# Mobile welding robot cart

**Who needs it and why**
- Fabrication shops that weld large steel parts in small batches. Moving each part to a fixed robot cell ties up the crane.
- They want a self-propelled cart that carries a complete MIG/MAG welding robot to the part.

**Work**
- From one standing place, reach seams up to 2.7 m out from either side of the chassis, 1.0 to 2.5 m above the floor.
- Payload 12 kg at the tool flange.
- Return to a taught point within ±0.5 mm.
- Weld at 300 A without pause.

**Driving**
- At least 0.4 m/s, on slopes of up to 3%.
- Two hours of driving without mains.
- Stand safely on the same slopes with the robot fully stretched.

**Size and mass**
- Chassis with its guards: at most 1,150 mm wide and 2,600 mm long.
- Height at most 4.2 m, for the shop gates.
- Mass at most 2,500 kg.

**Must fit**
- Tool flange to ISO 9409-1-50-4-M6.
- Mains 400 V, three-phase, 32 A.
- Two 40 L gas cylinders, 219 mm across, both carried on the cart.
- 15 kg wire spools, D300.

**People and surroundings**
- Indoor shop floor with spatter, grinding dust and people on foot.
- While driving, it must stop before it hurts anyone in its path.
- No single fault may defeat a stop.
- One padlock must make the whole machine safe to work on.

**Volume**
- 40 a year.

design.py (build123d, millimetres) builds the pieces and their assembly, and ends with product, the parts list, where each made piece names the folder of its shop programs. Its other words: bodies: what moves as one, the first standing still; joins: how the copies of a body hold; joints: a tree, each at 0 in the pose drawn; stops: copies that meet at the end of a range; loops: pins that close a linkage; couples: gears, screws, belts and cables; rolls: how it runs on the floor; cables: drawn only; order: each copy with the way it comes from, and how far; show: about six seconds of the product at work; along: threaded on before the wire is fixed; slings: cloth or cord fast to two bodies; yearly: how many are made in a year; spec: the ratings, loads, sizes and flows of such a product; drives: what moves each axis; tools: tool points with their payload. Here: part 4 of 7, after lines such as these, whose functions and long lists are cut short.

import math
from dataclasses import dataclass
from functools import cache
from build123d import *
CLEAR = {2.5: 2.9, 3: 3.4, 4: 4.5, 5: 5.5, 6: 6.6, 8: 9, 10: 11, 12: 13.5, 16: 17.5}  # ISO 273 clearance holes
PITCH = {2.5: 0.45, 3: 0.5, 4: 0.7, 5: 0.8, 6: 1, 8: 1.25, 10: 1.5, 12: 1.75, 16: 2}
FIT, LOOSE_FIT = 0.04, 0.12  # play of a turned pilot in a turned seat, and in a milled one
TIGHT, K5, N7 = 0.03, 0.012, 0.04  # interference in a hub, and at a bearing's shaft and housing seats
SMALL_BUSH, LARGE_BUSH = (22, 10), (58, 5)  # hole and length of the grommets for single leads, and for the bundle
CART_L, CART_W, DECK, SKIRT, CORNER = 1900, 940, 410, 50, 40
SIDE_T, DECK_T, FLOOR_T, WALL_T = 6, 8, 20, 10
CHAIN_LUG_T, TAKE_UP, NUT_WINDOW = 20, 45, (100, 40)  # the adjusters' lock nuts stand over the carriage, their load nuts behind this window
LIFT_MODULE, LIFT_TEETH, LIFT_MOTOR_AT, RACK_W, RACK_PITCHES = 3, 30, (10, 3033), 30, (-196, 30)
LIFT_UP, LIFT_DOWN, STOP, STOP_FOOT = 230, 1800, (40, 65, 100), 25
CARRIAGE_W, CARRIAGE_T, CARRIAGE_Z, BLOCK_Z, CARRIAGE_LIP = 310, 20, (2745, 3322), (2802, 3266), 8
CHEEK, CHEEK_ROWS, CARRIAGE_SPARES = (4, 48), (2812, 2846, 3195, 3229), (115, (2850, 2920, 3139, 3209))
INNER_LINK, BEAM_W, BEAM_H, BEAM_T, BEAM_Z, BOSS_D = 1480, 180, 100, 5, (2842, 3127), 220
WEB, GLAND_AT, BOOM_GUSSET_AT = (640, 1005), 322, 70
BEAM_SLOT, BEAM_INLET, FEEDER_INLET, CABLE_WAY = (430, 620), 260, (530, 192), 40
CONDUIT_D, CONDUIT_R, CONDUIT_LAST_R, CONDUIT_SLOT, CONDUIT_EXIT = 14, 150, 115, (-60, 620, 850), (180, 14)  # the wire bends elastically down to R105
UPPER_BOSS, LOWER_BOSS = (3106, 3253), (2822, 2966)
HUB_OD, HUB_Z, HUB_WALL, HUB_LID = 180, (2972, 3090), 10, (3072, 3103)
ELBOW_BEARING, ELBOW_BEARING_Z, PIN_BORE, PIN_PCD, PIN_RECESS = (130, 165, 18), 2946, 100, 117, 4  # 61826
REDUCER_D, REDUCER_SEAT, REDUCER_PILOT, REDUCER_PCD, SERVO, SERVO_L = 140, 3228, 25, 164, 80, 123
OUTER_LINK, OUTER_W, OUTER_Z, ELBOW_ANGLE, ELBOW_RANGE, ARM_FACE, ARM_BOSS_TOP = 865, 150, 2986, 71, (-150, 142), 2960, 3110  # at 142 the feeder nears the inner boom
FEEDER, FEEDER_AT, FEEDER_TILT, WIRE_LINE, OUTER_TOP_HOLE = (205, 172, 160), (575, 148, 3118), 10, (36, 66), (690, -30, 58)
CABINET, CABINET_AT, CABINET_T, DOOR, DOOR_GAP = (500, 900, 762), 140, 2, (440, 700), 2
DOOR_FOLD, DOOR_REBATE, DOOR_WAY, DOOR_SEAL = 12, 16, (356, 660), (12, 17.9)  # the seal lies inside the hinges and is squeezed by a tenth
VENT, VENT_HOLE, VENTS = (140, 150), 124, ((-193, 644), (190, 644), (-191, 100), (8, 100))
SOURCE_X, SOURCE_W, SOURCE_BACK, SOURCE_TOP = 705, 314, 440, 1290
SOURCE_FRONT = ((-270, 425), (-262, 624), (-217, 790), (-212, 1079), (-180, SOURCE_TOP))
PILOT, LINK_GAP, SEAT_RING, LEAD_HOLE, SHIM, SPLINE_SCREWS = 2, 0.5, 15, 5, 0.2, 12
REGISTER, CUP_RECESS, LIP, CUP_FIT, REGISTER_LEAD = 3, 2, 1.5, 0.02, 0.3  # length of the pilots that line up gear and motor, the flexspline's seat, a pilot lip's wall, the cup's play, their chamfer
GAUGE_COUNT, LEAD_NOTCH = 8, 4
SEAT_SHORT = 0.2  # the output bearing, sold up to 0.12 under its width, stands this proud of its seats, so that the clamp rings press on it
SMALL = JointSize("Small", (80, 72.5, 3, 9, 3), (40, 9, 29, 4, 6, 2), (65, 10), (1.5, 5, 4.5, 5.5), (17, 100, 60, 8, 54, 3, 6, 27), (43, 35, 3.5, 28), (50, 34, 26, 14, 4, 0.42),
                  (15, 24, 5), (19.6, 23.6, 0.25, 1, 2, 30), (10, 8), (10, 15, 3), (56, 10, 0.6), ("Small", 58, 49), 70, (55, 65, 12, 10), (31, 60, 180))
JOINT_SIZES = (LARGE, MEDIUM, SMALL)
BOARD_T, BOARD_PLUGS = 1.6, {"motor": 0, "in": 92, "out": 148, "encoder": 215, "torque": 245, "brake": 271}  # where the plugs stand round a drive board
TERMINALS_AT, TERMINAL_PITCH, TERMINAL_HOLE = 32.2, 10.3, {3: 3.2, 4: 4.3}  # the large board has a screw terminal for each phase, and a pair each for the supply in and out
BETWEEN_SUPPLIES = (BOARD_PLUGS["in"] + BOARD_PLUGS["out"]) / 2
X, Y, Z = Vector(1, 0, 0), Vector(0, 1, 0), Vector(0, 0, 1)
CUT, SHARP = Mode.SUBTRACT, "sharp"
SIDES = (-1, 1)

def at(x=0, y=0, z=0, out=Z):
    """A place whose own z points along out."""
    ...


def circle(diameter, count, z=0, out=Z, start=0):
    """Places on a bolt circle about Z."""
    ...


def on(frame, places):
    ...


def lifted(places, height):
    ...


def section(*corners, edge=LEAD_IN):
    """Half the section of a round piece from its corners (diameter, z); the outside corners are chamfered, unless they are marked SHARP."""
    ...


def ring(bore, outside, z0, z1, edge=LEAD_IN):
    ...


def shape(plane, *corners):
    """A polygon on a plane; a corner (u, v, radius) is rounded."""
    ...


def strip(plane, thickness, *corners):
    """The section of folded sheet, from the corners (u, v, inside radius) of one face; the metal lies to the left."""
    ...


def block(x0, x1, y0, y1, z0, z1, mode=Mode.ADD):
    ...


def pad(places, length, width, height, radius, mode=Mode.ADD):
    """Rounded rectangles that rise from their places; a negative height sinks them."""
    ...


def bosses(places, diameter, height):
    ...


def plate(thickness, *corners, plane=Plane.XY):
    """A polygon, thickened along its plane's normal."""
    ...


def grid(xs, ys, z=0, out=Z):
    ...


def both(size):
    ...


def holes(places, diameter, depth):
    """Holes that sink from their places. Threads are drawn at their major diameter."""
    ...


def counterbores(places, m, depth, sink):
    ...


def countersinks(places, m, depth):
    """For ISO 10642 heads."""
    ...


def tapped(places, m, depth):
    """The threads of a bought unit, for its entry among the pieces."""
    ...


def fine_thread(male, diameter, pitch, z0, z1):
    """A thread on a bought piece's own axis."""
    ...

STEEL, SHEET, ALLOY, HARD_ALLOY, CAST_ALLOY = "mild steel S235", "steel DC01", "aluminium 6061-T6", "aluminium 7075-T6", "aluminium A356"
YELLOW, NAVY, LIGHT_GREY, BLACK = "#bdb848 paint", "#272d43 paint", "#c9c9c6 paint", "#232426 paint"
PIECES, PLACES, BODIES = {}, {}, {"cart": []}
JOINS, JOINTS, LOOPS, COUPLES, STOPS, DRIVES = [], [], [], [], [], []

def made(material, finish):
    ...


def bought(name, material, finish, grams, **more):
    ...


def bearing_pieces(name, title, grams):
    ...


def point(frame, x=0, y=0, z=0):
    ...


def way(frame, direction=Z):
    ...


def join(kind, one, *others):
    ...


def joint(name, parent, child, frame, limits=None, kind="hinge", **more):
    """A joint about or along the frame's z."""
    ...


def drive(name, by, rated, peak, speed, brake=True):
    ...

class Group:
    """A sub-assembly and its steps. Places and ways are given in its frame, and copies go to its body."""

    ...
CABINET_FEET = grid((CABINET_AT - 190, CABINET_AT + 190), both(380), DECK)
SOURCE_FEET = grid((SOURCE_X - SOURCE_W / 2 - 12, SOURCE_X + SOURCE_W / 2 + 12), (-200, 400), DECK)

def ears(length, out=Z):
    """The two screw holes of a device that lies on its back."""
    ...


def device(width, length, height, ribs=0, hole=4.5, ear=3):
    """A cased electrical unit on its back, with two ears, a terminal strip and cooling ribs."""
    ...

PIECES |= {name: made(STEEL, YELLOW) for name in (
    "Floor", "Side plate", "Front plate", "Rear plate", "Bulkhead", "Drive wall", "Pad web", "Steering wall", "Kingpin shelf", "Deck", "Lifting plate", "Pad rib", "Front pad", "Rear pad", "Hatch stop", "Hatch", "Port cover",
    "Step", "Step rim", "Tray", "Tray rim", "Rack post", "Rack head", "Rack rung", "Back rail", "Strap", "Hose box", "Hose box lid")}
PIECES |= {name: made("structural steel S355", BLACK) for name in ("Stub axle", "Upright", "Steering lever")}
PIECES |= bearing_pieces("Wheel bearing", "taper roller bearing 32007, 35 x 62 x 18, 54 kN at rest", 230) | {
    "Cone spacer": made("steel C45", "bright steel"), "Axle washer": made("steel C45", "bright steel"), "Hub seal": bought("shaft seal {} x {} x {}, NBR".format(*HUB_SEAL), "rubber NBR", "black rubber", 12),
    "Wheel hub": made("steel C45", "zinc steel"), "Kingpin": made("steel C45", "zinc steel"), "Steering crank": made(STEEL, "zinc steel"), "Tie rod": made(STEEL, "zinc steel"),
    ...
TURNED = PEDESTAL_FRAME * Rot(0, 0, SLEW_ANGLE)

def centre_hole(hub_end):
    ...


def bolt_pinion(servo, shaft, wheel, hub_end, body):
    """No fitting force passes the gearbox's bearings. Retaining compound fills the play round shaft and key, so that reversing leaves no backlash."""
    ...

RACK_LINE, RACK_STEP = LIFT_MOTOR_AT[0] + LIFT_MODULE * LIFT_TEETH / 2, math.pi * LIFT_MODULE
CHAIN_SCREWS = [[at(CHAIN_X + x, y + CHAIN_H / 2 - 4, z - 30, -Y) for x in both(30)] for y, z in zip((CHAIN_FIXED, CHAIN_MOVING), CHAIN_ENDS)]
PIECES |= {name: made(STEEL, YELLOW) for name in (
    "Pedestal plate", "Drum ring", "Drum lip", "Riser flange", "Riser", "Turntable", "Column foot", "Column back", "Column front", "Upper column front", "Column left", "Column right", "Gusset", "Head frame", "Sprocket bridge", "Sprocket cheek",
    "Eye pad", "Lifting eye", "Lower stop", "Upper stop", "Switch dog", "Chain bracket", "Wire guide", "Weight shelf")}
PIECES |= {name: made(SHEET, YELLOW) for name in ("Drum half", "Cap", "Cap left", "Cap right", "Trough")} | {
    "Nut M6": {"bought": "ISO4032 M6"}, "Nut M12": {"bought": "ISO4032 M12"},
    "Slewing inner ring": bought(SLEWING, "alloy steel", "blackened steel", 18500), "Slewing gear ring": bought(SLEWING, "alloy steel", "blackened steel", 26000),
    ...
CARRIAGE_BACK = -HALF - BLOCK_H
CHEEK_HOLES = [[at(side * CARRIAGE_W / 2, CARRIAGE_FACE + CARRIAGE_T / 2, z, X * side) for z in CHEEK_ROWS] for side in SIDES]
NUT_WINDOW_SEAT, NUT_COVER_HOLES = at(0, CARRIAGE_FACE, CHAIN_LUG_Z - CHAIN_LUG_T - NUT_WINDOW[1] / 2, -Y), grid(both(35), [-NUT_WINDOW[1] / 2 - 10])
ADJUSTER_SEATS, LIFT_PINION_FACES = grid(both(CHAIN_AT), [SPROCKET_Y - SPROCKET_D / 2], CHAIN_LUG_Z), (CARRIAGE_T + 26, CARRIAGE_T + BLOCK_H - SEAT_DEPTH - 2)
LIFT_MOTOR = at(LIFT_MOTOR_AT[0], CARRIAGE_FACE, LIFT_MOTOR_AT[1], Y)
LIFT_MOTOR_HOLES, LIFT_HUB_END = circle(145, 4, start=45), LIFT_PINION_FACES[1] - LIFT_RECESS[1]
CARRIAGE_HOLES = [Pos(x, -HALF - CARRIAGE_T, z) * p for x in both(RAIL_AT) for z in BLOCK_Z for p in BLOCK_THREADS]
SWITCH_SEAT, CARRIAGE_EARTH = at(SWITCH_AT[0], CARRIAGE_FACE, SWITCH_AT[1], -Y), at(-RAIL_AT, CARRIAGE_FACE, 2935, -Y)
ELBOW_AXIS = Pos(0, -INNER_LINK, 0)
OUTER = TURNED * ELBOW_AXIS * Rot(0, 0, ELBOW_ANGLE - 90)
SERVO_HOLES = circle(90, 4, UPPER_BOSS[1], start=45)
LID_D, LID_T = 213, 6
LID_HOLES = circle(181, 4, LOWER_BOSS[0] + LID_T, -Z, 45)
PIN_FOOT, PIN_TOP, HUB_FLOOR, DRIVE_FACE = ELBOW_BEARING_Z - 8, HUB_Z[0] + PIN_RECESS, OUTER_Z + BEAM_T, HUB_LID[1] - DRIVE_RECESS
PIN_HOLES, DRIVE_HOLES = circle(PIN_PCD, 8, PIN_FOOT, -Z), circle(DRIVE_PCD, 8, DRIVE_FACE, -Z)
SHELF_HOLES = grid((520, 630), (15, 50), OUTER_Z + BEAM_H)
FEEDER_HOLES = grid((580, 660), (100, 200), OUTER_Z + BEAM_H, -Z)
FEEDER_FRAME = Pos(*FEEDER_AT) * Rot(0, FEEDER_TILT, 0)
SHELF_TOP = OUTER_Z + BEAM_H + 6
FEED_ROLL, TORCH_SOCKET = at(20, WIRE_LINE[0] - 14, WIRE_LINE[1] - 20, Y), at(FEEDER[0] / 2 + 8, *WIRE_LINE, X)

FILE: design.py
def make_feed_roll():
    with BuildPart() as roll:
        revolve(section((0, -29.9), (12, -29.9), (12, 0.1), (39, 0.1), (39, 13), (37, 14), (39, 15), (39, 24), (0, 24), edge=0.3), Axis.Z)
    return roll.part


LIFT_SERVO = "braked servo 400 V 1.5 kW, multi-turn absolute encoder, planetary gearbox 40 to 1"
REDUCER, ELBOW_SERVO, WIRE_FEEDER = "cycloidal reducer 160 to 1, 320 N m, sealed, with main bearing for 5 kN and 900 N m, flange output", "braked servo 80 mm, 400 V 750 W, absolute encoder", "MIG/MAG feeder with gear motor 24 V 80 W, encoder and gas valve, 0.8 to 1.6 mm, 25 m/min"
PIECES |= {name: made(STEEL, YELLOW) for name in (
    "Carriage plate", "Carriage lip", "Nut cover", "Carriage cheek", "Beam flange", "Pierced beam flange", "Top beam flange", "Beam side", "Pierced beam side", "Inlet beam side", "Boom web", "Boom gusset", "Upper boss", "Lower boss", "Boss lid", "Chain lug", "Stop lug", "Chain carrier",
    "Hub", "Hub lid", "Outer top", "Outer bottom", "Outer side", "Outer far side", "Arm boss", "Arm flange", "Arm boss lid", "Feeder shelf")}
PIECES |= bearing_pieces("Elbow bearing", "ball bearing 61826-2RS, 130 x 165 x 18", 930) | {
    "Beam grommet": bought("push-in grommet 38", "rubber EPDM", "black rubber", 25), "Elbow pin": made("alloy steel 42CrMo4", "bright steel"), "Pin spacer": made("steel C45", "bright steel"), "Pin liner": made("acetal (POM)", "white plastic"),
    "Elbow seal": bought("self-adhesive felt ring 167 x 179 x 7, oiled", "felt", "grey felt", 10),
    "Lift servo case": bought(LIFT_SERVO, "steel", "#35363a paint", 15000), "Lift servo shaft": bought(LIFT_SERVO, "alloy steel", "bright steel", 900, threads=centre_hole(LIFT_HUB_END)),
    "Lift pinion": bought("hardened pinion module 3, 30 teeth, bore 32, with hub and counterbore", "alloy steel", "blackened steel", 1300),
    "Limit switch": bought("inductive limit switch with a 12 mm head, 3 mm range, two break channels, 24 V", "PBT-GF30", "black plastic", 60),
    "Reducer housing": bought(REDUCER, "ductile iron", BLACK, 7500, threads=tapped(SERVO_HOLES, 5, 12)), "Reducer output": bought(REDUCER, "alloy steel", "bright steel", 4300, threads=tapped(DRIVE_HOLES, 10, 22)), "Reducer input": bought(REDUCER, "alloy steel", "bright steel", 330),
    "Elbow servo case": bought(ELBOW_SERVO, "aluminium", "#2f3032 paint", 2300), "Elbow servo rotor": bought(ELBOW_SERVO, "steel", "bright steel", 900),
    "Feeder foot": bought(WIRE_FEEDER, "PA6-GF30", "black plastic", 700, threads=tapped(lifted(FEEDER_HOLES, -6), 6, 9)), "Feeder case": bought(WIRE_FEEDER, "steel", LIGHT_GREY, 2300),
    "Feeder front": bought(WIRE_FEEDER, "PA6-GF30", "#33363f plastic", 450), "Feeder hinge": bought(WIRE_FEEDER, "PA6", "black plastic", 15), "Torch socket": bought(WIRE_FEEDER, "brass", "nickel", 350),
    "Feed motor": bought(WIRE_FEEDER, "aluminium", "aluminium", 3000), "Feed roll": bought(WIRE_FEEDER, "tool steel", "bright steel", 230),
}


def weld_carriage():
    carriage = Group("carriage", TURNED, "carriage")
    base = carriage.put("Carriage plate")
    inward = []
    for z, boss, flanges, sides in zip(BEAM_Z, ("Lower boss", "Upper boss"), (("Beam flange", "Pierced beam flange"), ("Pierced beam flange", "Top beam flange")), (("Inlet beam side", "Beam side"), ("Beam side", "Pierced beam side"))):
        bottom = carriage.weld(flanges[0], Pos(0, 0, z), base, come=X)
        walls = [carriage.weld(piece, Pos(side * (BEAM_W - BEAM_T) / 2, 0, z), base, bottom, come=X * side) for piece, side in zip(sides, SIDES)]
        top = carriage.weld(flanges[1], Pos(0, 0, z + BEAM_H - BEAM_T), base, *walls, come=X)
        carriage.weld(boss, ELBOW_AXIS, bottom, top, come=-Y)
        inward.append(bottom if inward else top)
    carriage.weld("Boom web", Location(), *inward, come=X)
    for x in both(BOOM_GUSSET_AT):
        carriage.weld("Boom gusset", Pos(x, 0, 0), base, top)
    for z, side in zip((CARRIAGE_Z[0], CARRIAGE_Z[1] - CARRIAGE_LIP), SIDES):
        carriage.weld("Carriage lip", Pos(0, 0, z), base, come=Z * side)
    carriage.weld("Chain lug", Location(), base, come=Y)
    lug = carriage.weld("Stop lug", Location(), base, come=Y)
    carriage.weld("Chain carrier", Location(), base, come=-X)
    carriage.earth(base, CARRIAGE_EARTH)
    for seat in ADJUSTER_SEATS:
        adjuster = Group(f"chain adjuster {seat.position.X:+.0f}", TURNED * seat, "carriage")
        adjuster.put("Chain adjuster")
        adjuster.put("Nut M12", come=-Z, travel=50)
        carriage.take(adjuster, Z, 60)
    carriage.several("Nut M12", [seat * at(0, 0, -CHAIN_LUG_T, -Z) for seat in ADJUSTER_SEATS], -Z, 30)
    join("press", walls[1], carriage.put("Beam grommet", at(BEAM_W / 2, -GLAND_AT, BEAM_Z[1] + BEAM_H / 2, X), X, 30))
    carriage.bush("Inlet beam side-1", at(-BEAM_W / 2, -BEAM_INLET, BEAM_Z[0] + BEAM_H / 2, -X), *LARGE_BUSH)
    carriage.bush(top, ELBOW_AXIS * at(-40, 140, BEAM_Z[1] + BEAM_H), *SMALL_BUSH)
    carriage.put("Limit switch", SWITCH_SEAT, -Y, 80)
    carriage.screws("Cap screw", 4, 12, on(SWITCH_SEAT, lifted(ears(44), 2)))
    joint("lift", "column", "carriage", TURNED * Pos(0, CARRIAGE_BACK, LIFT_MOTOR_AT[1]), (-LIFT_DOWN, LIFT_UP), "slide")
    STOPS.extend([{"joint": "lift", "at": -LIFT_DOWN, "between": [base, "Lower stop-1"]}, {"joint": "lift", "at": LIFT_UP, "between": [lug, "Upper stop-1"]}])
    COUPLES.append({"follows": "counterweight", "drive": "lift", "ratio": -1, "cable": True})
    return carriage


def weld_outer_link():
    link = Group("outer link", OUTER, "outer link")
    bottom = link.put("Outer bottom", Pos(0, 0, OUTER_Z))
    walls = [link.weld(piece, Pos(0, side * (OUTER_W - BEAM_T) / 2, OUTER_Z), bottom) for piece, side in zip(("Outer side", "Outer far side"), SIDES)]
    top = link.weld("Outer top", Pos(0, 0, OUTER_Z + BEAM_H - BEAM_T), *walls)
    link.weld("Hub lid", Location(), link.weld("Hub", Location(), bottom, top, come=-X))
    boss = link.weld("Arm boss", Pos(OUTER_LINK, 0, 0), bottom, top, come=X)
    link.weld("Arm flange", Pos(OUTER_LINK, 0, 0), boss, come=-Z)
    link.bush(top, at(*CONDUIT_EXIT, OUTER_Z + BEAM_H), *LARGE_BUSH)
    link.bush(walls[1], at(FEEDER_INLET[0] - 35, OUTER_W / 2, OUTER_Z + BEAM_H / 2, Y), *LARGE_BUSH)
    return link

def fit_boom(robot):
    robot.frame, robot.body = TURNED, "carriage"
    robot.take(weld_carriage(), -Y)
    robot.screws("Cap screw", 8, 30, CARRIAGE_HOLES, beside=X)
    for side, screws in zip(SIDES, CHEEK_HOLES):
        robot.put("Carriage cheek", Pos(side * (CARRIAGE_W + CHEEK[0]) / 2 - CHEEK[0] / 2, 0, 0), X * side, 20)
        robot.screws("Button screw", 5, 12, lifted(screws, CHEEK[0]))
    robot.put("Nut cover", NUT_WINDOW_SEAT, [Y * -20, Z * 150])  # once the chains are hung and set
    robot.screws("Button screw", 5, 12, on(NUT_WINDOW_SEAT, lifted(NUT_COVER_HOLES, 2)))
    servo = Group("lift servo", TURNED * LIFT_MOTOR, "carriage")
    case, shaft = servo.unit({"Lift servo case": "carriage", "Lift servo shaft": "lift pinion"})
    wheel = servo.put("Lift pinion", body="lift pinion")
    bolt_pinion(servo, shaft, wheel, LIFT_HUB_END, "lift pinion")
    robot.take(servo, [Y * -85, X * -400])
    robot.screws("Cap screw", 8, 25, on(LIFT_MOTOR, [p * at(0, 0, -12, -Z) for p in LIFT_MOTOR_HOLES]), beside=X)
    joint("lift pinion", "carriage", "lift pinion", servo.frame)
    COUPLES.append({"follows": "lift pinion", "drive": "lift", "ratio": 360 / (RACK_STEP * LIFT_TEETH), "between": [wheel, "Lift rack-1"]})
    drive("lift", (case, shaft), 4000, 10000, 100)
    robot.put("Cable chain", come=[Y * -45, X * -300], body="column")
    for screws, body in zip(CHAIN_SCREWS, ("column", "carriage")):
        robot.screws("Button screw", 6, 12, screws, body)

    # The outer link hangs on the reducer's main bearing. The ball bearing in the lower boss floats along the axis, and takes the other half of the link's moment.
    robot.frame = OUTER
    join("glue", "Lower boss-1", robot.put("Elbow seal", come=[Z * 10, X * 300]))
    robot.take(weld_outer_link(), X)
    pin = Group("elbow pin", OUTER, "outer link")
    shaft = pin.put("Elbow pin")
    join("press", shaft, pin.bearing("Elbow bearing", Pos(0, 0, ELBOW_BEARING_Z), "outer link", "carriage")[0])
    join("snap", shaft, pin.put("Pin liner", come=-Z))
    pin.put("Pin spacer")
    robot.take(pin, -Z)
    robot.screws("Cap screw", 6, 45, lifted(PIN_HOLES, -7), "outer link")
    robot.frame = TURNED * ELBOW_AXIS
    _, output, coupling = robot.step([robot.copy("Reducer housing", Location()), robot.copy("Reducer output", Rot(0, 0, ELBOW_ANGLE - 90), "outer link"), robot.copy("Reducer input", Location(), "boom rotor")], Z, 300)
    robot.screws("Cap screw", 8, 25, circle(REDUCER_PCD, 8, REDUCER_SEAT + 12))
    robot.screws("Cap screw", 10, 45, on(Rot(0, 0, ELBOW_ANGLE - 90), lifted(DRIVE_HOLES, DRIVE_FACE - HUB_LID[0])), "outer link")
    robot.put("Boss lid", come=-Z)
    robot.screws("Sunk screw", 6, 12, lifted(LID_HOLES, LID_T))
    case, rotor = robot.unit({"Elbow servo case": "carriage", "Elbow servo rotor": "boom rotor"})
    robot.screws("Cap screw", 5, 16, lifted(SERVO_HOLES, 8))
    joint("boom", "carriage", "outer link", robot.frame * Pos(0, 0, ELBOW_BEARING_Z), [limit - ELBOW_ANGLE for limit in ELBOW_RANGE])
    joint("boom rotor", "carriage", "boom rotor", robot.frame * Pos(0, 0, UPPER_BOSS[1]))
    COUPLES.append({"follows": "boom rotor", "drive": "boom", "ratio": -160, "between": [coupling, output], "unit": True})
    drive("boom", (case, rotor), 300, 750, 20)

    feeder, roll = Group("feeder", OUTER, "outer link"), FEEDER_FRAME * FEED_ROLL
    parts = [("Feed motor", FEEDER_FRAME), ("Feed roll", roll, "feed roll"), ("Feeder foot", Location()), ("Feeder case", FEEDER_FRAME), ("Feeder front", FEEDER_FRAME),
             ("Torch socket", FEEDER_FRAME * TORCH_SOCKET), *(("Feeder hinge", FEEDER_FRAME * at(x, -35, FEEDER[2])) for x in both(60))]
    drive("feed roll", feeder.step([feeder.copy(*part) for part in parts], Z, 300)[:2], 3.5, 8, 1200, brake=False)
    joint("feed roll", "outer link", "feed roll", OUTER * roll)
    feeder.bush(feeder.put("Feeder shelf", come=-Z), at(*FEEDER_INLET, SHELF_TOP - 6, -Z), CABLE_WAY, 6)
    feeder.screws("Button screw", 6, 12, FEEDER_HOLES)
    robot.frame, robot.body = OUTER, "outer link"
    robot.take(feeder)
    robot.screws("Button screw", 5, 12, lifted(SHELF_HOLES, 6))


# ---------------------------------------------------------------- control cabinet, about the middle of its floor

CAB_X, CAB_Y, CAB_H = CABINET[0] / 2, CABINET[1] / 2, CABINET[2]
CABINET_FRAME, DOOR_Z, CAB_FLOOR, PANEL_T = Pos(CABINET_AT, 0, DECK), CAB_H / 2 + 4, 3, 5
PIVOT = (DOOR[0] / 2 - 8, 8 - CAB_Y)
HINGES = [Pos(*PIVOT, DOOR_Z + z) for z in both(DOOR[1] / 2 - 70)]
HINGE_SCREWS = [at(-14, -8, z, -Y) for z in both(10)]
LATCH = at(-DOOR[0] / 2 + 62, -CAB_Y, DOOR_Z, -Y)
STOP_FACE = CABINET_T + DOOR_REBATE - CAB_Y
DOOR_CONTROLS = {name: at(x, -CAB_Y, DOOR_Z + 240, -Y) for name, x in (("Stop button", 0), ("Reset button", -80), ("Radio receiver", 100))}  # on the rear door
PENDANT, PENDANT_MAGNETS, ISOLATOR = at(0, -CAB_Y, DOOR_Z + 40, -Y), grid(both(85), both(50), 0, -Z), at(CAB_X, 365, 520, X)
VENT_SEATS = [at(side * CAB_X, y, z, X * side) for side in SIDES for y, z in VENTS]
SPARE_HOLES = [(at(CAB_X, -378, 273, X), 30), *((at(side * CAB_X, -378, 124, X * side), 56) for side in SIDES), (at(-195, 17, CAB_H), 56)]
CABINET_EARTH, DOOR_EARTH = at(120, -280, CAB_FLOOR), at(140, CABINET_T - CAB_Y, 150, Y)
DEVICES = {  # width, length, height, ribs, places (x, z, side of the panel), name, grams
    "Servo drive": (64, 180, 170, 6, [(-142 + 70 * k, 570, -1) for k in range(3)], "servo drive 400 V, 15 A peak, 24 V input for logic and brake output, safe torque off", 1900),
    "Arm supply": (125, 180, 130, 8, [(105, 570, -1)], "power supply 48 V 40 A, with brake chopper", 3300),
    "Logic supply": (60, 125, 115, 4, [(140, 190, -1)], "DC converter 48 V to 24 V 20 A, isolated", 1100),
    "Logic breaker": (36, 85, 70, 0, [(-80, 200, -1)], "DC breaker 48 V 16 A, two poles", 250),
    "Branch fuses": (42, 100, 70, 0, [(41, 200, -1)], "seven-way fuse module 24 V with return bar, fuses 8, 6, 6, 3, 1, 1 and 1 A", 180),
    "Arm breaker": (36, 85, 70, 0, [(155, 370, -1)], "DC breaker 48 V 40 A, two poles", 250),
    "Bus gateway": (25, 100, 70, 0, [(80, 200, -1)], "EtherCAT to CAN FD gateway 24 V 2 W, isolated, with 120 ohm terminator", 120),
    "Earth bar": (70, 40, 25, 0, [(-21, 180, -1)], "earth terminal block, eight ways", 150),
    "Mains filter": (70, 160, 85, 0, [(-140, 190, -1)], "mains filter 400 V 16 A, three phases", 1000),
    "Breaker": (54, 85, 70, 0, [(-148, 370, -1)], "main breaker 400 V 16 A, three poles", 380),
    "Contactor": (45, 80, 90, 0, [(-92 + 49 * k, 370, -1) for k in range(4)], "safety contactor 400 V 40 A, coil 24 V", 480),
    "Safety relay": (45, 100, 115, 0, [(106, 360, -1)], "safety controller 24 V, two channels, twenty inputs and twelve outputs", 320),
    "Arm controller": (340, 240, 200, 16, [(0, 520, 1)], "robot controller 24 V 120 W, EtherCAT, 16 inputs and 16 outputs", 11000),
    "Vision computer": (220, 170, 90, 12, [(62, 230, 1)], "fanless vision computer 24 V 90 W", 4500),
    "Charger": (100, 200, 90, 12, [(-120, 230, 1)], "battery charger 400 V to 48 V 25 A", 3600),
}


def device_seats(name):
    return [at(x, side * PANEL_T / 2, z, Y * side) * Rot(0, 0, 90 + 90 * side) for x, z, side in DEVICES[name][4]]


def make_device(name):
    return device(*DEVICES[name][:4])


def make_cabinet_floor():
    with BuildPart() as floor:
        block(CABINET_T - CAB_X, CAB_X - CABINET_T, CABINET_T - CAB_Y, CAB_Y - CABINET_T, 0, CAB_FLOOR)
        holes(on(Pos(-CABINET_AT, 0, CAB_FLOOR - DECK), CABINET_FEET), CLEAR[8], CAB_FLOOR)
        holes([at(0, -150, CAB_FLOOR)], 130, CAB_FLOOR)
    return floor.part


def cabinet_wall(*corners):
    with BuildPart() as shell:
        extrude(strip(Plane.XZ, CABINET_T, *corners), CAB_Y - CABINET_T, both=True)
        pad(VENT_SEATS, VENT_HOLE, VENT_HOLE, -CABINET_T, 3, CUT)
        for seat, hole in (*SPARE_HOLES, (ISOLATOR, 22.5)):
            holes([seat], hole, CABINET_T)
    return shell.part


def make_cabinet_shell():
    return cabinet_wall((CAB_X, 0), (CAB_X, CAB_H, 2), (20 - CAB_X, CAB_H))


def make_cabinet_side():
    return cabinet_wall((20 - CAB_X, CAB_H), (-CAB_X, CAB_H, 2), (-CAB_X, 0))


def make_door_frame():
    """Slits part its rails from its stiles, and drain the channel outside the seal."""
    wide, high = (size / 2 + DOOR_GAP for size in DOOR)
    with BuildPart() as frame:
        plate(CABINET_T, (-CAB_X, 0), (CAB_X, 0), (CAB_X, CAB_H, 4), (-CAB_X, CAB_H, 4), plane=Plane.XZ.offset(CAB_Y - CABINET_T))
        block(-wide, wide, -CAB_Y, CABINET_T - CAB_Y, DOOR_Z - high, DOOR_Z + high, CUT)
        for side in SIDES:
            block(5 - CAB_X, CAB_X - 5, -CAB_Y, CABINET_T - CAB_Y, DOOR_Z + side * high, DOOR_Z + side * (high - 1), CUT)
    return frame.part


def make_door_stop():
    """A second frame behind the door, welded all round."""
    half, top = CAB_X - CABINET_T, CAB_H - CABINET_T
    with BuildPart() as stop:
        plate(CABINET_T, (-half, CAB_FLOOR), (half, CAB_FLOOR), (half, top, 2), (-half, top, 2), plane=Plane.XZ.offset(-STOP_FACE - CABINET_T))
        pad([at(0, STOP_FACE, DOOR_Z, Y)], *DOOR_WAY, CABINET_T, 10, CUT)
    return stop.part


def make_door_seal():
    width, height = DOOR_SEAL
    with BuildPart() as seal:
        pad([at(0, STOP_FACE, DOOR_Z, -Y)], *(size + 2 * width for size in DOOR_WAY), height, 10 + width)
        pad([at(0, STOP_FACE, DOOR_Z, -Y)], *DOOR_WAY, height, 10, CUT)
    return seal.part


def make_mounting_panel():
    with BuildPart() as panel:
        block(CABINET_T - CAB_X, CAB_X - CABINET_T, -PANEL_T / 2, PANEL_T / 2, 85, CAB_H - 60)
        holes([seat * p for name, sizes in DEVICES.items() for seat in device_seats(name) for p in ears(sizes[1])], 4, PANEL_T)
        pad([at(x, -PANEL_T, 85, Y) for x in both(CAB_X)], 50, 170, 2 * PANEL_T, 10, CUT)
    return panel.part


def door(controls=()):
    """Its top and bottom edges are folded in."""
    low, top = DOOR_Z - DOOR[1] / 2, DOOR_Z + DOOR[1] / 2
    with BuildPart() as leaf:
        extrude(strip(Plane.YZ, CABINET_T, (DOOR_FOLD - CAB_Y, top), (-CAB_Y, top, 2), (-CAB_Y, low, 2), (DOOR_FOLD - CAB_Y, low)), DOOR[0] / 2, both=True)
        holes([LATCH, *controls], 22.5, CABINET_T)
        countersinks([hinge * p for hinge in HINGES for p in HINGE_SCREWS], 3, CABINET_T)
    return leaf.part


def make_front_door():
    return door()


def make_rear_door():
    return door(DOOR_CONTROLS.values())


def make_hinge_bracket():
    with BuildPart() as bracket:
        block(-5, 5, 0, STOP_FACE - PIVOT[1], -32, -18)
        bosses([at(z=-32)], 10, 14)
        bosses([at(z=-18)], 5.9, 35)
    return bracket.part


def make_hinge_leaf():
    with BuildPart() as leaf:
        block(-20, 0, CABINET_T - 8, 0, -17.9, 18)
        bosses([at(z=-17.9)], 11, 35.9)
        holes([at(z=18)], 6, 36)
        holes(lifted(HINGE_SCREWS, -CABINET_T), 3, 6)
    return leaf.part


def make_latch_handle():
    with BuildPart() as handle:
        pad([at()], 26, 90, 5, 3)
        pad([at(0, -5, 5)], 16, 66, 3, 3)
        bosses([at(out=-Z)], 22, 14)
        holes([at(0, 0, -14, -Z)], 10.1, 12)
    return handle.part


def make_latch_tongue():
    grip = -DOOR_REBATE - 2 * CABINET_T - 0.1
    with BuildPart() as tongue:
        bosses([at(z=-14.1)], 10, 12)
        plate(16, (10, -17), (10, -14.1), (-8, -14.1), (-15, grip), (-34, grip), (-34, grip - 3), (-14, grip - 3), (-7, -17), plane=Plane.XZ.offset(-8))
    return tongue.part


def make_panel_nut():
    with BuildPart() as nut:
        with BuildSketch():
            RegularPolygon(13.5, 6, major_radius=False)
            Circle(11, mode=CUT)
        extrude(amount=5)
    return nut.part


def make_stop_button():
    with BuildPart() as button:
        revolve(section((0, -40), (22, -40), (22, 0), (30, 0), (30, 14), (20, 14), (20, 20), (40, 20), (38, 30), (0, 33)), Axis.Z)
    return button.part


def make_reset_button():
    with BuildPart() as button:
        revolve(section((0, -40), (22, -40), (22, 0), (30, 0), (30, 12), (22, 12), (22, 10), (0, 10)), Axis.Z)
    return button.part


def make_radio_receiver():
    with BuildPart() as receiver:
        revolve(section((0, -40), (22, -40), (22, 0), (80, 0), (74, 40), (0, 40), edge=1), Axis.Z)
    return receiver.part


def make_pendant():
    """The operator carries it, to drive and to teach: so there is a stop button wherever he stands."""
    with BuildPart() as pendant:
        pad([at()], 240, 160, 45, 25)
        pad([at(-25, 0, 45)], 130, 90, -2, 4, CUT)  # screen
        bosses([at(80, 40, 45)], 36, 20)  # stop button
        bosses([at(80, -35, 45)], 16, 25)  # joystick
        pad([at(-120, 0, 22, -X)], 50, 20, 6, 6)  # enabling switch
        holes(PENDANT_MAGNETS, 25.1, 5)
    return pendant.part


def make_pendant_magnet():
    with BuildPart() as magnet:
        revolve(section((0, -5), (25, -5), (25, 0), (0, 0), edge=0.3), Axis.Z)
    return magnet.part


def make_isolator():
    with BuildPart() as switch:
        pad([at(z=-CABINET_T)], 64, 64, -66, 5)
        bosses([at(z=-CABINET_T)], 22, 12)
    return switch.part


def make_isolator_handle():
    with BuildPart() as handle:
        pad([at()], 66, 66, 4, 6)
        bosses([at()], 56, 18)
        pad([at(z=18)], 14, 56, 16, 5)
        holes([at(out=-Z)], 22, 12)
        holes([at(7, 14, 27, X)], 8.5, 14)  # for a padlock
    return handle.part


def vent(fan):
    edge = VENT_HOLE / 2 - 0.2
    with BuildPart() as grille:
        pad([at()], *VENT, 6, 5)
        pad([at()], 2 * edge, 2 * edge, -50 if fan else -14, 3)
        for side in SIDES:  # two barbs, each on a thin wall
            plate(20, (side * edge, -CABINET_T), (side * (edge + 0.9), -CABINET_T), (side * edge, -10), plane=Plane.XZ.offset(-10))
            block(side * (edge - 1.2), side * (edge - 3), -40, 40, -50, 0, CUT)
        pad([at(0, 12 * k - 54, 6) for k in range(10)], 112, 5, -9, 2, CUT)
        holes([at(0, 0, -50, -Z)], 114, 47)
    return grille.part


def make_filter_grille():
    return vent(False)


def make_filter_fan():
    return vent(True)


# ---------------------------------------------------------------- power source on its cooler, about x = 0

SOURCE_HALF, SOURCE_SKIN = SOURCE_W / 2, 2
COOLER_TOP = SOURCE_FRONT[2][1]


def front_seat(k, x=0, up=0):
    """A place on the k-th slanted face of the front, counted from its lower edge."""
    (y0, z0), (y1, z1) = SOURCE_FRONT[k:k + 2]
    return Pos(0, y0, z0) * Rot(-math.degrees(math.atan2(y1 - y0, z1 - z0)), 0, 0) * at(x, 0, up, -Y)


def source_shell(front, z0, z1, louvres):
    with BuildPart() as shell:
        extrude(shape(Plane.YZ, *front, (SOURCE_BACK, z1), (SOURCE_BACK, z0)), SOURCE_HALF, both=True)
        if z1 == SOURCE_TOP:
            fillet(shell.edges().filter_by(Axis.Y).group_by(Axis.Z)[-1], 14)
        block(5 - SOURCE_HALF, SOURCE_HALF - 5, front[-1][0] + 8, SOURCE_BACK - SOURCE_SKIN, z0 + SOURCE_SKIN, z1 - 8, CUT)
        pad([at(side * SOURCE_HALF, -70, z, X * side) for side in SIDES for z in louvres], 120, 9, 4, 4)
        pad([at(0, SOURCE_BACK, z, Y) for z in louvres[2:-4]], 190, 10, -SOURCE_SKIN, 4, CUT)
    return shell.part


def make_cooler_case():
    with BuildPart() as case:
        add(source_shell(SOURCE_FRONT[:3], SOURCE_FRONT[0][1], COOLER_TOP, range(480, 740, 20)))
        pad([front_seat(0, 0, 137)], 9, 88, -3, 2, CUT)
        holes([front_seat(1, x, 150) for x in both(125)], 9, 2)
    return case.part


def make_level_glass():
    with BuildPart() as glass:
        pad([front_seat(0, 0, 137) * Pos(0, 0, -1)], 9, 88, -2, 2)
    return glass.part


def make_source_rail():
    with BuildPart() as rail:
        block(-SOURCE_HALF + 4, SOURCE_HALF - 4, -25, 25, DECK, SOURCE_FRONT[0][1])
        pad([at(z=DECK)], SOURCE_W + 46, 36, 4, 6)
        holes(grid(both(SOURCE_HALF + 12), [0], DECK + 4), CLEAR[8], 4)
    return rail.part


def make_source_case():
    return source_shell(SOURCE_FRONT[2:], COOLER_TOP, SOURCE_TOP, range(880, 1220, 20))


def make_source_grille():
    with BuildPart() as grille:
        pad([front_seat(2, 0, 145)], SOURCE_W - 6, 286, 5, 3)
        pad([front_seat(2, x, 122 + 19 * k) * Pos(0, 0, 5) for x in (-92, 0, 92) for k in range(9)], 74, 11, -4, 4, CUT)
        pad([front_seat(2, 0, 12) * Pos(0, 0, 5)], SOURCE_W - 30, 6, -3, 2, CUT)
        bosses([front_seat(2, 100, 70)], 16, 12)
    return grille.part


def make_source_panel():
    with BuildPart() as panel:
        pad([front_seat(3, 0, 104)], SOURCE_W - 12, 202, 4, 10)
        pad([front_seat(3, -15, 148) * Pos(0, 0, 4)], 130, 30, -1.5, 2, CUT)  # display
        pad([front_seat(3, -102, 142)], 44, 50, 6, 5)  # framed key field
        pad([front_seat(3, -102, 142) * Pos(0, 0, 6)], 38, 44, -2, 3, CUT)
        pad([front_seat(3, -102, 168)], 20, 6, 6, 1)
        bosses([front_seat(3, x, 50) for x in (-95, -65, -18, 12, 60, 96)] + [front_seat(3, x, z) for x, z in ((-95, 133), (-95, 153), (60, 133))], 13, 7)
        bosses([front_seat(3, -95, 69 + 17 * k) for k in range(3)], 9, 6)
        bosses([front_seat(3, x, z) for x in both(135) for z in (15, 193)], 10, 6)  # screw heads
        bosses([front_seat(3, x, z) for x in both(118) for z in (34, 104, 174)] + [front_seat(3, 0, z) for z in (34, 174)], 5, 5)
        bosses([front_seat(3, 100, 130)], 38, 20)
    return panel.part


def make_source_switch():
    with BuildPart() as switch:
        revolve(section((0, 5), (58, 5), (58, 12), (44, 14), (42, 32), (0, 32), edge=2), Axis.Z)
        pad([at(z=12) * Rot(0, 0, 25)], 12, 60, 26, 4)
    return switch.part


def make_source_eye():
    with BuildPart() as eye:
        bosses([at()], 18, 6)
        with Locations(at(0, 0, 21, X)):
            Torus(13, 4)
    return eye.part


def make_transformer():  # with the output choke
    floor = COOLER_TOP + SOURCE_SKIN
    with BuildPart() as cores:
        block(-120, 120, -120, 120, floor, floor + 6)
        for y in both(62):
            block(-100, 100, y - 22, y + 22, floor + 6, floor + 170)
            pad([at(0, y, floor + 40)], 130, 104, 96, 30)
    return cores.part


def make_inverter():  # rectifier, capacitor bank and bridge on their heat sink
    floor = COOLER_TOP + SOURCE_SKIN
    with BuildPart() as inverter:
        block(-60, 20, 140, 370, floor, floor + 380)
        for k in range(6):
            block(-56 + 12 * k, -49 + 12 * k, 140, 370, floor + 20, floor + 360, CUT)
        bosses([at(20, y, floor + z, X) for y in (190, 260, 330) for z in (240, 320)], 52, 100)
        block(20, 50, 170, 340, floor + 60, floor + 170)
    return inverter.part


def make_source_fan():
    with BuildPart() as fan:
        pad([at(0, SOURCE_BACK - SOURCE_SKIN, 1000, -Y)], 200, 200, 50, 12)
        with BuildSketch(Plane(at(0, SOURCE_BACK - SOURCE_SKIN - 6, 1000, -Y))):
            Circle(95)
            Circle(36, mode=CUT)
        extrude(amount=44, mode=CUT)
    return fan.part


def make_coolant_unit():  # tank, pump and radiator
    floor = SOURCE_FRONT[0][1] + SOURCE_SKIN
    with BuildPart() as unit:
        pad([at(0, -90, floor)], 240, 200, 220, 20)
        bosses([at(0, 5, floor + 60, Y)], 110, 330)
        block(-135, 135, 330, 400, floor, floor + 300)
    return unit.part


SOURCE, DOOR_HINGE, DOOR_LATCH = "MIG/MAG power source 400 V, 350 A without pause and 500 A pulsed, with two-channel stop input and 800 W torch cooler", "concealed cabinet hinge, 6 mm pin", "quarter-turn cabinet latch with key and friction detent"
PIECES |= {name: made(SHEET, LIGHT_GREY) for name in ("Cabinet floor", "Cabinet shell", "Cabinet side", "Door frame", "Door stop", "Front door", "Rear door")} | {"Mounting panel": made(STEEL, LIGHT_GREY)}
PIECES |= {f"Blind grommet {hole}": bought(f"blind grommet for a {hole} mm hole", "rubber EPDM", "black rubber", hole // 5) for _, hole in SPARE_HOLES}
PIECES |= {name: bought(sizes[5], "aluminium", "#55595f paint", sizes[6]) for name, sizes in DEVICES.items()} | {
    "Hinge bracket": bought(DOOR_HINGE, "steel", LIGHT_GREY, 23), "Hinge leaf": bought(DOOR_HINGE, "steel", LIGHT_GREY, 60, threads=tapped(lifted(HINGE_SCREWS, -CABINET_T), 3, 6)),
    "Latch handle": bought(DOOR_LATCH, "zinc", "#3a3a3a paint", 110, threads=[fine_thread(True, 22, 1.5, -14, 0)]), "Latch tongue": bought(DOOR_LATCH, "steel", "zinc steel", 24),
    "Stop button": bought("emergency stop 22 mm, two break contacts, 24 V", "PA6", "red plastic", 70, threads=[fine_thread(True, 22, 1.5, -40, 0)]),
    "Reset button": bought("push button 22 mm, one make contact, 24 V", "PA6", "blue plastic", 40, threads=[fine_thread(True, 22, 1.5, -40, 0)]),
    "Radio receiver": bought("safety radio receiver 24 V 2 W, two-channel stop and enabling outputs, bus, M22 stem", "PC", "black plastic", 220, threads=[fine_thread(True, 22, 1.5, -40, 0)]),
    "Pendant": bought("cordless teach pendant with stop button, three-position enabling switch and joystick", "PC-ABS", "#35363a plastic", 950),
    "Pendant magnet": bought("neodymium magnet, disc 25 x 5, 90 N", "neodymium magnet", "nickel", 18),
    "Isolator": bought("main load-break switch 400 V 40 A, three poles and a fourth for 48 V DC, central fixing M22", "PA6", "#55595f plastic", 260, threads=[fine_thread(True, 22, 1.5, 0, 10)]),
    "Isolator handle": bought("padlockable rotary handle with ring nut M22", "PA6", "red plastic", 70, threads=[fine_thread(False, 22, 1.5, 0, 12)]),
    "Door seal": bought("self-adhesive hollow seal 12 x 18, joined to a frame 380 x 684", "rubber EPDM", "black rubber", 210),
    "Panel nut": bought("lock nut M22 x 1.5", "brass", "nickel", 8, threads=[fine_thread(False, 22, 1.5, 0, 5)]),
    "Filter grille": bought("filter grille 140 x 150, snap-in", "ABS", "#cfcfcc plastic", 160), "Filter fan": bought("filter fan 140 x 150, 24 V 6 W, snap-in", "ABS", "#cfcfcc plastic", 480),
    "Cooler case": bought(SOURCE, "steel", "#cbcac2 paint", 12000), "Level glass": bought(SOURCE, "PC", "#4a443c plastic", 5), "Source rail": bought(SOURCE, "steel", BLACK, 900), "Source case": bought(SOURCE, "steel", LIGHT_GREY, 15000),
    "Source grille": bought(SOURCE, "ABS", "#2e3242 plastic", 450), "Source panel": bought(SOURCE, "PC", "#7d7f7b plastic", 500), "Source switch": bought(SOURCE, "ABS", "#35302e plastic", 80), "Source eye": bought(SOURCE, "steel", "zinc steel", 45),
    "Transformer": bought(SOURCE, "ferrite and copper", "copper", 22000), "Inverter": bought(SOURCE, "aluminium", "aluminium", 13000), "Source fan": bought(SOURCE, "PBT-GF30", "black plastic", 1200), "Coolant unit": bought(SOURCE, "HDPE", "white plastic", 14000),
}


def fit_cabinet(robot):
    cabinet, ends = Group("cabinet", CABINET_FRAME, "cart"), (("front", Location()), ("rear", Rot(0, 0, 180)))
    floor = cabinet.put("Cabinet floor")
    cabinet.earth(floor, CABINET_EARTH)
    shell = cabinet.weld("Cabinet shell", Location(), floor)
    wall = cabinet.weld("Cabinet side", Location(), floor, shell)
    cabinet.weld("Mounting panel", Location(), shell, wall, come=-Y, travel=500)
    for end, turn in ends:
        frame = Group(f"{end} frame", CABINET_FRAME * turn, "cart")
        stop, outward = frame.put("Door stop"), Vector(way(turn, -Y))
        for hinge in HINGES:
            join("weld", stop, frame.unit({"Hinge bracket": "cart", "Hinge leaf": f"{end} door"}, hinge, -Y, 50)[0])
        cabinet.take(frame, outward, 100)
        join("weld", stop, shell, wall, floor)
        cabinet.weld("Door frame", turn, shell, wall, floor, come=outward, travel=20)
        join("glue", stop, cabinet.put("Door seal", turn, outward, 30))
    for seat, hole in SPARE_HOLES:
        join("press", wall if seat.position.X == -CAB_X else shell, cabinet.put(f"Blind grommet {hole}", seat, Vector(way(seat)), 10))
    for k, seat in enumerate(VENT_SEATS):
        join("snap", shell if seat.position.X > 0 else wall, cabinet.put("Filter fan" if k in (4, 5) else "Filter grille", seat, Vector(way(seat)), 70))
    cabinet.put("Isolator", ISOLATOR, [X * -120, Y * 200])
    cabinet.put("Isolator handle", ISOLATOR, X, 30)
    for name, sizes in DEVICES.items():
        seats = device_seats(name)
        cabinet.several(name, seats, Vector(way(seats[0])), 550)
        cabinet.screws("Cap screw", 4, 8, [seat * p for seat in seats for p in lifted(ears(sizes[1]), 3)])
    robot.frame, robot.body = Location(), "cart"
    robot.take(cabinet, -Y, 1000)
    robot.screws("Cap screw", 8, 20, lifted(CABINET_FEET, CAB_FLOOR))
    robot.bush(floor, CABINET_FRAME * at(0, -150, CAB_FLOOR), 130, DECK_T)
    join("press", "Deck-1", *robot.steps[-1]["put"])
    for end, turn in ends:
        leaf = Group(f"{end} door", CABINET_FRAME * turn, f"{end} door")
        leaf.earth(leaf.put(f"{end.title()} door"), DOOR_EARTH)
        fittings = {"Latch handle": LATCH} | (DOOR_CONTROLS if end == "rear" else {})
        handle, *_ = [leaf.put(piece, seat, -Y, 100) for piece, seat in fittings.items()]
        leaf.several("Panel nut", [seat * at(0, 0, -CABINET_T, -Z) for seat in fittings.values()], Y, 60)
        latch = [handle, leaf.put("Latch tongue", LATCH, Y, 100, f"{end} latch")]
        robot.frame = leaf.frame
        robot.take(leaf, [X * 17, Y * -100])
        robot.steps[-1]["turn"] = {"at": point(leaf.frame, -DOOR_WAY[0] / 2, STOP_FACE + CABINET_T), "axis": [0, 0, 1], "angle": -6}
        robot.screws("Sunk screw", 3, 8, [hinge * p for hinge in HINGES for p in HINGE_SCREWS], leaf.body)
        joint(leaf.body, "cart", leaf.body, leaf.frame * HINGES[0], (0, 90), holds_by="hand", after={f"{end} latch": 90})
        joint(f"{end} latch", leaf.body, f"{end} latch", leaf.frame * LATCH, (0, 90), holds_by=latch)
    pendant = Group("pendant", robot.frame * PENDANT, "rear door")
    join("glue", pendant.put("Pendant"), *(magnets := pendant.several("Pendant magnet", PENDANT_MAGNETS, -Z, 20)))
    robot.take(pendant, -Y, 50)
    join("magnet", "Rear door-1", *magnets)


def fit_power_source(robot):
    robot.frame, robot.body = Pos(SOURCE_X, 0, 0), "cart"
    parts = [(name, Location()) for name in ("Cooler case", "Level glass", "Coolant unit", "Source case", "Source grille", "Source panel", "Transformer", "Inverter", "Source fan")]
    parts += [("Source rail", Pos(0, y, 0)) for y in (-200, 400)] + [("Source switch", front_seat(2, -93, 72))] + [("Source eye", place) for place in grid(both(108), (-148, 368), SOURCE_TOP)]
    robot.step([robot.copy(*part) for part in parts], Z, 1000)
    robot.frame = Location()
    robot.screws("Cap screw", 8, 20, lifted(SOURCE_FEET, 4))


# ---------------------------------------------------------------- joint module

def housing_holes(s, z, own=None):
    """The long screws' places: all of them, those that hold the module together, or those that go on into the link."""
    _, pcd, _, count, every = s.housing
    return [p for k, p in enumerate(circle(pcd, count, z, -Z, 10)) if own is None or (k % every == 0) == own]


def link_holes(s, z):
    _, _, pcd, _, count, _ = s.output
    return circle(pcd, count, z, -Z, 180 / count)


def clamp_holes(s, z):
    return circle(s.output[2], 2, z, -Z)


def dowel_hole(s, z, out=-Z):
    return circle(s.output[2], 1, z, out, 720 / s.output[4])


def spline_holes(s, z):
    return circle(s.gear[4], SPLINE_SCREWS, z)


def cup_holes(s, z):
    return circle(s.cup[3], s.gear[6], z, -Z)


def brake_holes(s, z):
    return circle(s.motor[0] - 10, 3, z, start=30)


def board_holes(s, z):
    return circle(s.board[2], 3, z, start=60)


def board_rests(s, z):
    """Three more posts bear the driver's push on the large board's screw terminals."""
    return [] if s is SMALL else [Rot(0, 0, angle) * at(s.board[2] / 2, 0, z) for angle in (*both(35), BETWEEN_SUPPLIES)]


def supply_terminals(m, z):
    """In and out on the large board. Plus is M4 and minus M3, so that the ring lugs cannot be reversed."""
    aside = TERMINAL_PITCH / 2 * (1 if m == 4 else -1)
    return [Rot(0, 0, BOARD_PLUGS[plug]) * at(TERMINALS_AT, side * aside, z) for plug, side in zip(("in", "out"), SIDES)]


def washer_seat(s):
    return s["spline"] + 1 - s.ball[2] - s.washer[3]


def gear_room(s):
    return s.gear[2] + 2 * LIP + 1


def make_inner_clamp_ring(s):
    bore, t, _, m, _, dowel = s.output
    with BuildPart() as clamp:
        revolve(ring(s.tube[0] + 0.5, bore + 6 - LOOSE_FIT, 0, t), Axis.Z)
        holes(link_holes(s, 0), CLEAR[m], t)
        countersinks(clamp_holes(s, 0), s.housing[2], t)
        holes(dowel_hole(s, 0), dowel, t)
    return clamp.part


def make_outer_clamp_ring(s):
    with BuildPart() as clamp:
        revolve(ring(s.output[0] + 12, s.housing[0] - 0.4, s["heads"], s["bearing"]), Axis.Z)
        holes(housing_holes(s, 0), CLEAR[s.housing[2]], s["bearing"])
    return clamp.part

def make_output_flange(s):
    """Its lip centres the circular spline by its ground outside. The input shaft's front bearing slides in its bore, against a wave washer."""
    bore, front, back = s.output[0], s["bearing"] + SEAT_SHORT, s["spline"]
    floor, race, pilot, rim = washer_seat(s), s.ball[1] + FIT, s.gear[2] + FIT, s.gear[2] + 2 * LIP
    with BuildPart() as flange:
        revolve(section((s.tube[0] - TIGHT, front), (bore, front), (bore, s["shoulder"]), (bore + 5, s["shoulder"]), (bore + 5, s["disc"]), (rim, s["disc"]), (rim, back + REGISTER), (pilot, back + REGISTER), (pilot, back),
                        (race, back), (race, floor), (s.tube[0] - TIGHT, floor)), Axis.Z)
        holes(link_holes(s, front), s.output[3], 2.4 * s.output[3])
        holes(clamp_holes(s, front), s.housing[2], 3 * s.housing[2])
        holes(spline_holes(s, back), s.gear[5], s.screws[2] - s.gear[3] + 3 * PITCH[s.gear[5]])
    return flange.part


def make_output_housing(s):
    outside, seat, room, front = s.housing[0] - LOOSE_FIT, s.roller[0], gear_room(s), s["bearing"] + SEAT_SHORT
    with BuildPart() as housing:
        revolve(section((seat, front), (outside, front), (outside, s["sensor"] + 1), (room, s["sensor"] + 1), (room, s["disc"] - 0.5), (seat - 5, s["disc"] - 0.5), (seat - 5, s["shoulder"]), (seat, s["shoulder"])), Axis.Z)
        holes(housing_holes(s, 0), CLEAR[s.housing[2]], s["seat"])
    return housing.part


def gauge_pockets(s):
    """Their circle, diameter and depth."""
    return (s.cup[1] + s.motor[0]) / 2 - 1, round((s.motor[0] - s.cup[1]) / 2 - 3) + 0.5, s.lands[2] + CUP_RECESS - 1.5


def gauge_places(s, z):
    return circle(gauge_pockets(s)[0], GAUGE_COUNT, z, start=180 / GAUGE_COUNT)


def lead_notch(s):
    """Where the gauges' lead crosses the sensor's rear pilot."""
    return at((s.motor[0] - LIP) / 2, 0, s["motor"] + REGISTER)


def make_torque_sensor(s):
    """Its pilots enter the two housings, and the recess in its hub centres the flexspline, whose torque shears the thin floors of the pockets."""
    hub, back, tip, bore, seal = s["sensor"], s["motor"] + 1, s["motor"] + REGISTER, s.ball[0] + 3, s.ball[0] + 7
    front, recess, nose, rim, tail, (_, pocket, depth) = hub - CUP_RECESS, s.cup[1] + CUP_FIT, gear_room(s) - FIT, s.housing[0] - 0.4, s.motor[0] - FIT, gauge_pockets(s)
    with BuildPart() as disc:
        revolve(section((bore, hub), (recess, hub), (recess, front), (nose, front), (nose, front + REGISTER), (rim, front + REGISTER), (rim, s["motor"]), (tail, s["motor"]), (tail, tip),
                        (s.motor[0] - 2 * LIP, tip), (s.motor[0] - 2 * LIP, back), (seal, back), (seal, back - 3), (bore, back - 3), edge=REGISTER_LEAD), Axis.Z)
        holes(housing_holes(s, 0), CLEAR[s.housing[2]], back)
        holes(cup_holes(s, hub), s.gear[5], back - hub)
        holes(gauge_places(s, back), pocket, depth)
        holes([lead_notch(s)], LEAD_NOTCH, tip - back)
    return disc.part


def make_strain_gauges(s):
    """A gauge for each pocket's floor, and the flex ring that joins them into a bridge."""
    back, (pcd, pocket, depth) = s["motor"] + 1, gauge_pockets(s)
    floors = gauge_places(s, back - depth)
    with BuildPart() as gauges:
        revolve(ring(pcd - 2, pcd + 2, back, back + 0.3, edge=0), Axis.Z)
        bosses(floors, 1, depth + 0.1)
        bosses(floors, pocket - 1.5, 0.3)
    return gauges.part


def lead_hole(s, outside):
    """Where the motor's leads leave their housing, so far outside the stator."""
    return at(s.motor[0] / 2 + outside, 0, (s["stack"] + s.motor[3] + s["wall"]) / 2, X)


def make_motor_housing(s):
    stator, outside, end = s.motor[0], s.housing[0] - LOOSE_FIT, s["stack"] + s.motor[3]
    with BuildPart() as housing:
        revolve(section((stator, s["motor"]), (outside, s["motor"]), (outside, s["seat"]), (stator + 7, s["seat"]), (stator + 7, s["brake"]), (s.ball[1] - 3, s["brake"]), (s.ball[1] - 3, s["brake"] - 2),
                        (s.ball[1] + FIT, s["brake"] - 2), (s.ball[1] + FIT, s["wall"]), (stator - 3, s["wall"]), (stator - 3, end), (stator, end)), Axis.Z)
        holes(housing_holes(s, s["motor"], own=False), CLEAR[s.housing[2]], s.lands[3])
        holes(housing_holes(s, s["motor"], own=True), s.housing[2], s.lands[3])
        holes(brake_holes(s, s["brake"]), 3, s["brake"] - s["wall"])
        holes([lead_hole(s, 4)], LEAD_HOLE, 8)
    return housing.part


def make_lead_sleeve():
    """It lines the hole for the motor's leads."""
    with BuildPart() as sleeve:
        revolve(ring(LEAD_HOLE - 0.6, LEAD_HOLE + 0.2, -5, 0, edge=0), Axis.Z)
    return sleeve.part


def make_input_shaft(s):
    d, ground, bore, seat = s.ball[0], s.ball[0] + K5, s.tube[0] + 1, s.motor[2] - FIT
    front, land, end = s["spline"] + 1 - s.ball[2], s["spline"] + s.gear[3] + 1, s["stack"] + s.motor[3] + 1
    with BuildPart() as shaft:
        revolve(section((bore, front), (ground, front), (ground, land), (d + 2, land), (d + 2, s["stack"] - 1), (seat, s["stack"] - 1), (seat, end), (seat + 3, end), (seat + 3, end + 2), (d + 3, end + 2),
                        (d + 3, s["wall"]), (ground, s["wall"]), (ground, s["encoder"] + 4), (bore, s["encoder"] + 4), edge=0.4), Axis.Z)
    return shaft.part


def make_cable_tube(s, stock=0):
    with BuildPart() as tube:
        revolve(ring(s.tube[1], s.tube[0] + (stock or K5), 1, s["reader"] + 3.5, edge=0), Axis.Z)
    return tube.part


def make_circular_spline(s):
    with BuildPart() as spline:
        revolve(ring(s.cup[0] + 0.6, s.gear[2], s["spline"], s["spline"] + s.gear[3]), Axis.Z)
        holes(spline_holes(s, s["sensor"]), CLEAR[s.gear[5]], s.gear[7])
    return spline.part


def make_flexspline(s):
    """Its ground boss stands out behind the diaphragm."""
    pitch, boss, t, _ = s.cup
    front, floor, back, wall = s["spline"] + 1.5, s["sensor"] - t, s["sensor"] - SHIM, 0.8
    with BuildPart() as cup:
        revolve(section((pitch - 2 * wall, front), (pitch, front), (pitch, floor + wall), (boss, floor + wall), (boss, back), (s.ball[0] + 3, back), (s.ball[0] + 3, floor), (pitch - 2 * wall, floor), edge=0), Axis.Z)
        holes(cup_holes(s, floor), CLEAR[s.gear[5]], t)
    return cup.part


def make_friction_shim(s):
    """It trebles the torque that the flexspline's screws hold."""
    with BuildPart() as shim:
        revolve(ring(s.ball[0] + 3, s.cup[1] - 1, s["sensor"] - SHIM, s["sensor"], edge=0), Axis.Z)
        holes(cup_holes(s, s["sensor"] - SHIM), CLEAR[s.gear[5]], SHIM)
    return shim.part


def make_wave_generator(s):
    d, front, back = s.ball[0], s["spline"] + 1, s["spline"] + s.gear[3] + 1
    with BuildPart() as cam:
        revolve(section((d, front), (d + 3, front), (d + 3, front + 1), (s.cup[0] - 2, front + 1), (s.cup[0] - 2, back), (d, back)), Axis.Z)
    return cam.part


def make_stator(s):
    outside, gap, _, stack, winding, _ = s.motor
    front, back = s["stack"], s["stack"] + stack
    with BuildPart() as stator:
        revolve(section((gap, front), (gap + 2, front), (gap + 2, front - winding), (outside - 5, front - winding), (outside - 5, front), (outside, front), (outside, back),
                        (outside - 5, back), (outside - 5, back + winding), (gap + 2, back + winding), (gap + 2, back), (gap, back)), Axis.Z)
        block(outside / 2 - 2.2, outside / 2, -1.2, 1.2, front, back, CUT)  # slot for the torque sensor's lead
    return stator.part


def make_rotor(s):
    with BuildPart() as rotor:
        revolve(ring(s.motor[2], s.motor[1] - 1.2, s["stack"] - 1, s["stack"] + s.motor[3] + 1), Axis.Z)
    return rotor.part


def make_brake_body(s):
    """Friction plate, armature, springs and coil."""
    outside, length, _ = s.brake
    front, lining = s["brake"], s.motor[0] - 18
    with BuildPart() as body:
        revolve(section((s.ball[0] + 5, front), (outside, front), (outside, front + length), (s.ball[0] + 5, front + length), (s.ball[0] + 5, front + 4.2), (lining, front + 4.2), (lining, front + 1.8), (s.ball[0] + 5, front + 1.8)), Axis.Z)
        counterbores(brake_holes(s, front + length), 3, length, length - 6)
        holes(board_holes(s, front + length), 2.5, 8)
    return body.part


def make_brake_disc(s):
    d, front = s.ball[0], s["brake"]
    with BuildPart() as disc:
        revolve(section((d, front - 2), (d + 3, front - 2), (d + 3, front + 2), (s.motor[0] - 19, front + 2), (s.motor[0] - 19, front + 4), (d + 3, front + 4), (d + 3, s["encoder"] + 1), (d, s["encoder"] + 1), edge=0.3), Axis.Z)
    return disc.part


def make_motor_encoder_ring(s):
    with BuildPart() as magnet:
        revolve(ring(s.ball[0], s.board[2] - 16, s["encoder"] + 1, s["encoder"] + 4), Axis.Z)
    return magnet.part


def make_output_encoder_ring(s):
    with BuildPart() as magnet:
        revolve(ring(s.tube[0] + FIT, s.board[2] - 16, 0.5, 3.5), Axis.Z)
    return magnet.part


def make_encoder_reader(s):
    """Reads one ring with each face, and holds the cable tube's rear bearing; its posts stand on the brake and carry the drive board."""
    back, posts = s["reader"] - s["encoder"], s["board"] - s["encoder"]
    with BuildPart() as reader:
        revolve(ring(s.tube_ball[1] + FIT, s.board[2] + 6, 4.5, back, edge=0.3), Axis.Z)
        bosses(board_holes(s, 0) + board_rests(s, 0), 5.5, posts)
        holes(board_holes(s, posts), CLEAR[2.5], posts)
    return reader.part


def make_drive_board(s):
    with BuildPart() as board:
        with BuildSketch():
            Circle(s.board[1] / 2)
            Circle(s.tube[0] / 2 + 0.5, mode=CUT)
        extrude(amount=BOARD_T)
        holes(board_holes(s, BOARD_T), 2.7, BOARD_T)
        if s is not SMALL:
            holes(grid([TERMINALS_AT], (0, *both(TERMINAL_PITCH)), BOARD_T), TERMINAL_HOLE[3], BOARD_T)
            for m, hole in TERMINAL_HOLE.items():
                holes(supply_terminals(m, BOARD_T), hole, BOARD_T)
    return board.part


def roller_bearing(s):
    return s.output[0], *s.roller


def output_seal(s):
    return s.output[0] + 6 - LOOSE_FIT, s.output[0] + 12, 3


def input_seal(s):
    return s.ball[0] + 2, s.ball[0] + 7, 3


for s, grams in zip(JOINT_SIZES, ((300, 500, 170, 230, 660, 240, 520, 26, 6, 1.6), (130, 220, 80, 120, 370, 130, 310, 22, 6, 0.9), (160, 75, 30, 40, 95, 35, 120, 9, 2, 0.3))):
    gear = f"strain wave reducer, high-torque large-bore cup component set {s.gear[0]}, {s.gear[7]} long, {s.gear[1]} to 1, {s.rating[0]} N m mean, {s.rating[1]} N m peak"
    motor = f"frameless torque motor {s.motor[0]} x {s.motor[3]}, bore {s.motor[2]}, {s.motor[5]} N m, 48 V"
    brake = f"slim spring-applied brake {s.brake[2]} N m, 48 V, bore {s.ball[0]}"
    encoder = f"dual magnetic encoder {s.board[2] - 16}, absolute 19 bit, its rings bored to suit"
    PIECES |= bearing_pieces(f"{s.name} roller bearing", "crossed roller bearing {} x {} x {}".format(*roller_bearing(s)), grams[0])
    PIECES |= bearing_pieces(f"{s.name} ball bearing", "thin section bearing {} x {} x {}, radial, sealed".format(*s.ball), grams[7])
    PIECES |= bearing_pieces(f"{s.board[0]} tube bearing", "thin section bearing {} x {} x {}, radial".format(*s.tube_ball), grams[8])
    PIECES |= {f"{s.name} {piece}": entry for piece, entry in {
        "inner clamp ring": made(HARD_ALLOY, "aluminium"), "outer clamp ring": made(HARD_ALLOY, "aluminium"), "output flange": made(HARD_ALLOY, "aluminium"),
        "output housing": made(ALLOY, "aluminium"), "torque sensor": made(HARD_ALLOY, "aluminium"), "motor housing": made(ALLOY, "aluminium"),
        "input shaft": made("alloy steel 42CrMo4", "bright steel"), "cable tube": made("stainless steel 304", "bright steel"),
        "strain gauges": bought(f"eight shear strain gauges on a flex ring {gauge_pockets(s)[0]:g}, full bridge 350 ohm", "polyimide", "copper", 0.5),
        "circular spline": bought(gear, "ductile iron", "grey steel", grams[1]), "flexspline": bought(gear, "alloy steel", "bright steel", grams[2]), "wave generator": bought(gear, "bearing steel", "bright steel", grams[3]),
        "stator": bought(motor, "laminated steel and copper", "copper", grams[4]), "rotor": bought(motor, "steel ring with neodymium magnets", "nickel", grams[5]),
        "brake body": bought(brake, "steel", "blackened steel", grams[6], threads=tapped(board_holes(s, s["encoder"]), 2.5, 8)), "brake disc": bought(brake, "steel", "grey steel", grams[6] // 10),
        "motor encoder ring": bought(encoder, "steel", "blackened steel", grams[7]),
        "output seal": bought(f"shaft seal {s.output[0] + 6} x {s.output[0] + 12} x 3, NBR", "rubber NBR", "black rubber", 4), "input seal": bought("shaft seal {} x {} x {}, NBR".format(*input_seal(s)), "rubber NBR", "black rubber", 1),
        "wave washer": bought("wave washer {} x {} x {}, pressed to {} from {} free, {} N".format(*s.washer), "spring steel", "blackened steel", grams[9], flexible=True),
        "friction shim": bought(f"diamond-coated friction shim {s.ball[0] + 3} x {s.cup[1] - 1} x {SHIM}", "spring steel", "grey steel", round(grams[3] / 55))}.items()}
    PIECES |= {f"{s.board[0]} {piece}": entry for piece, entry in {
        "output encoder ring": bought(encoder, "steel", "blackened steel", grams[7]), "encoder reader": bought(encoder, "aluminium", "aluminium", 2 * grams[7]), "drive board": made("FR4", "green")}.items()}
PIECES["Lead sleeve"] = bought("silicone cable sleeve for a 5 mm hole, 5 long", "silicone", "black rubber", 0.1)
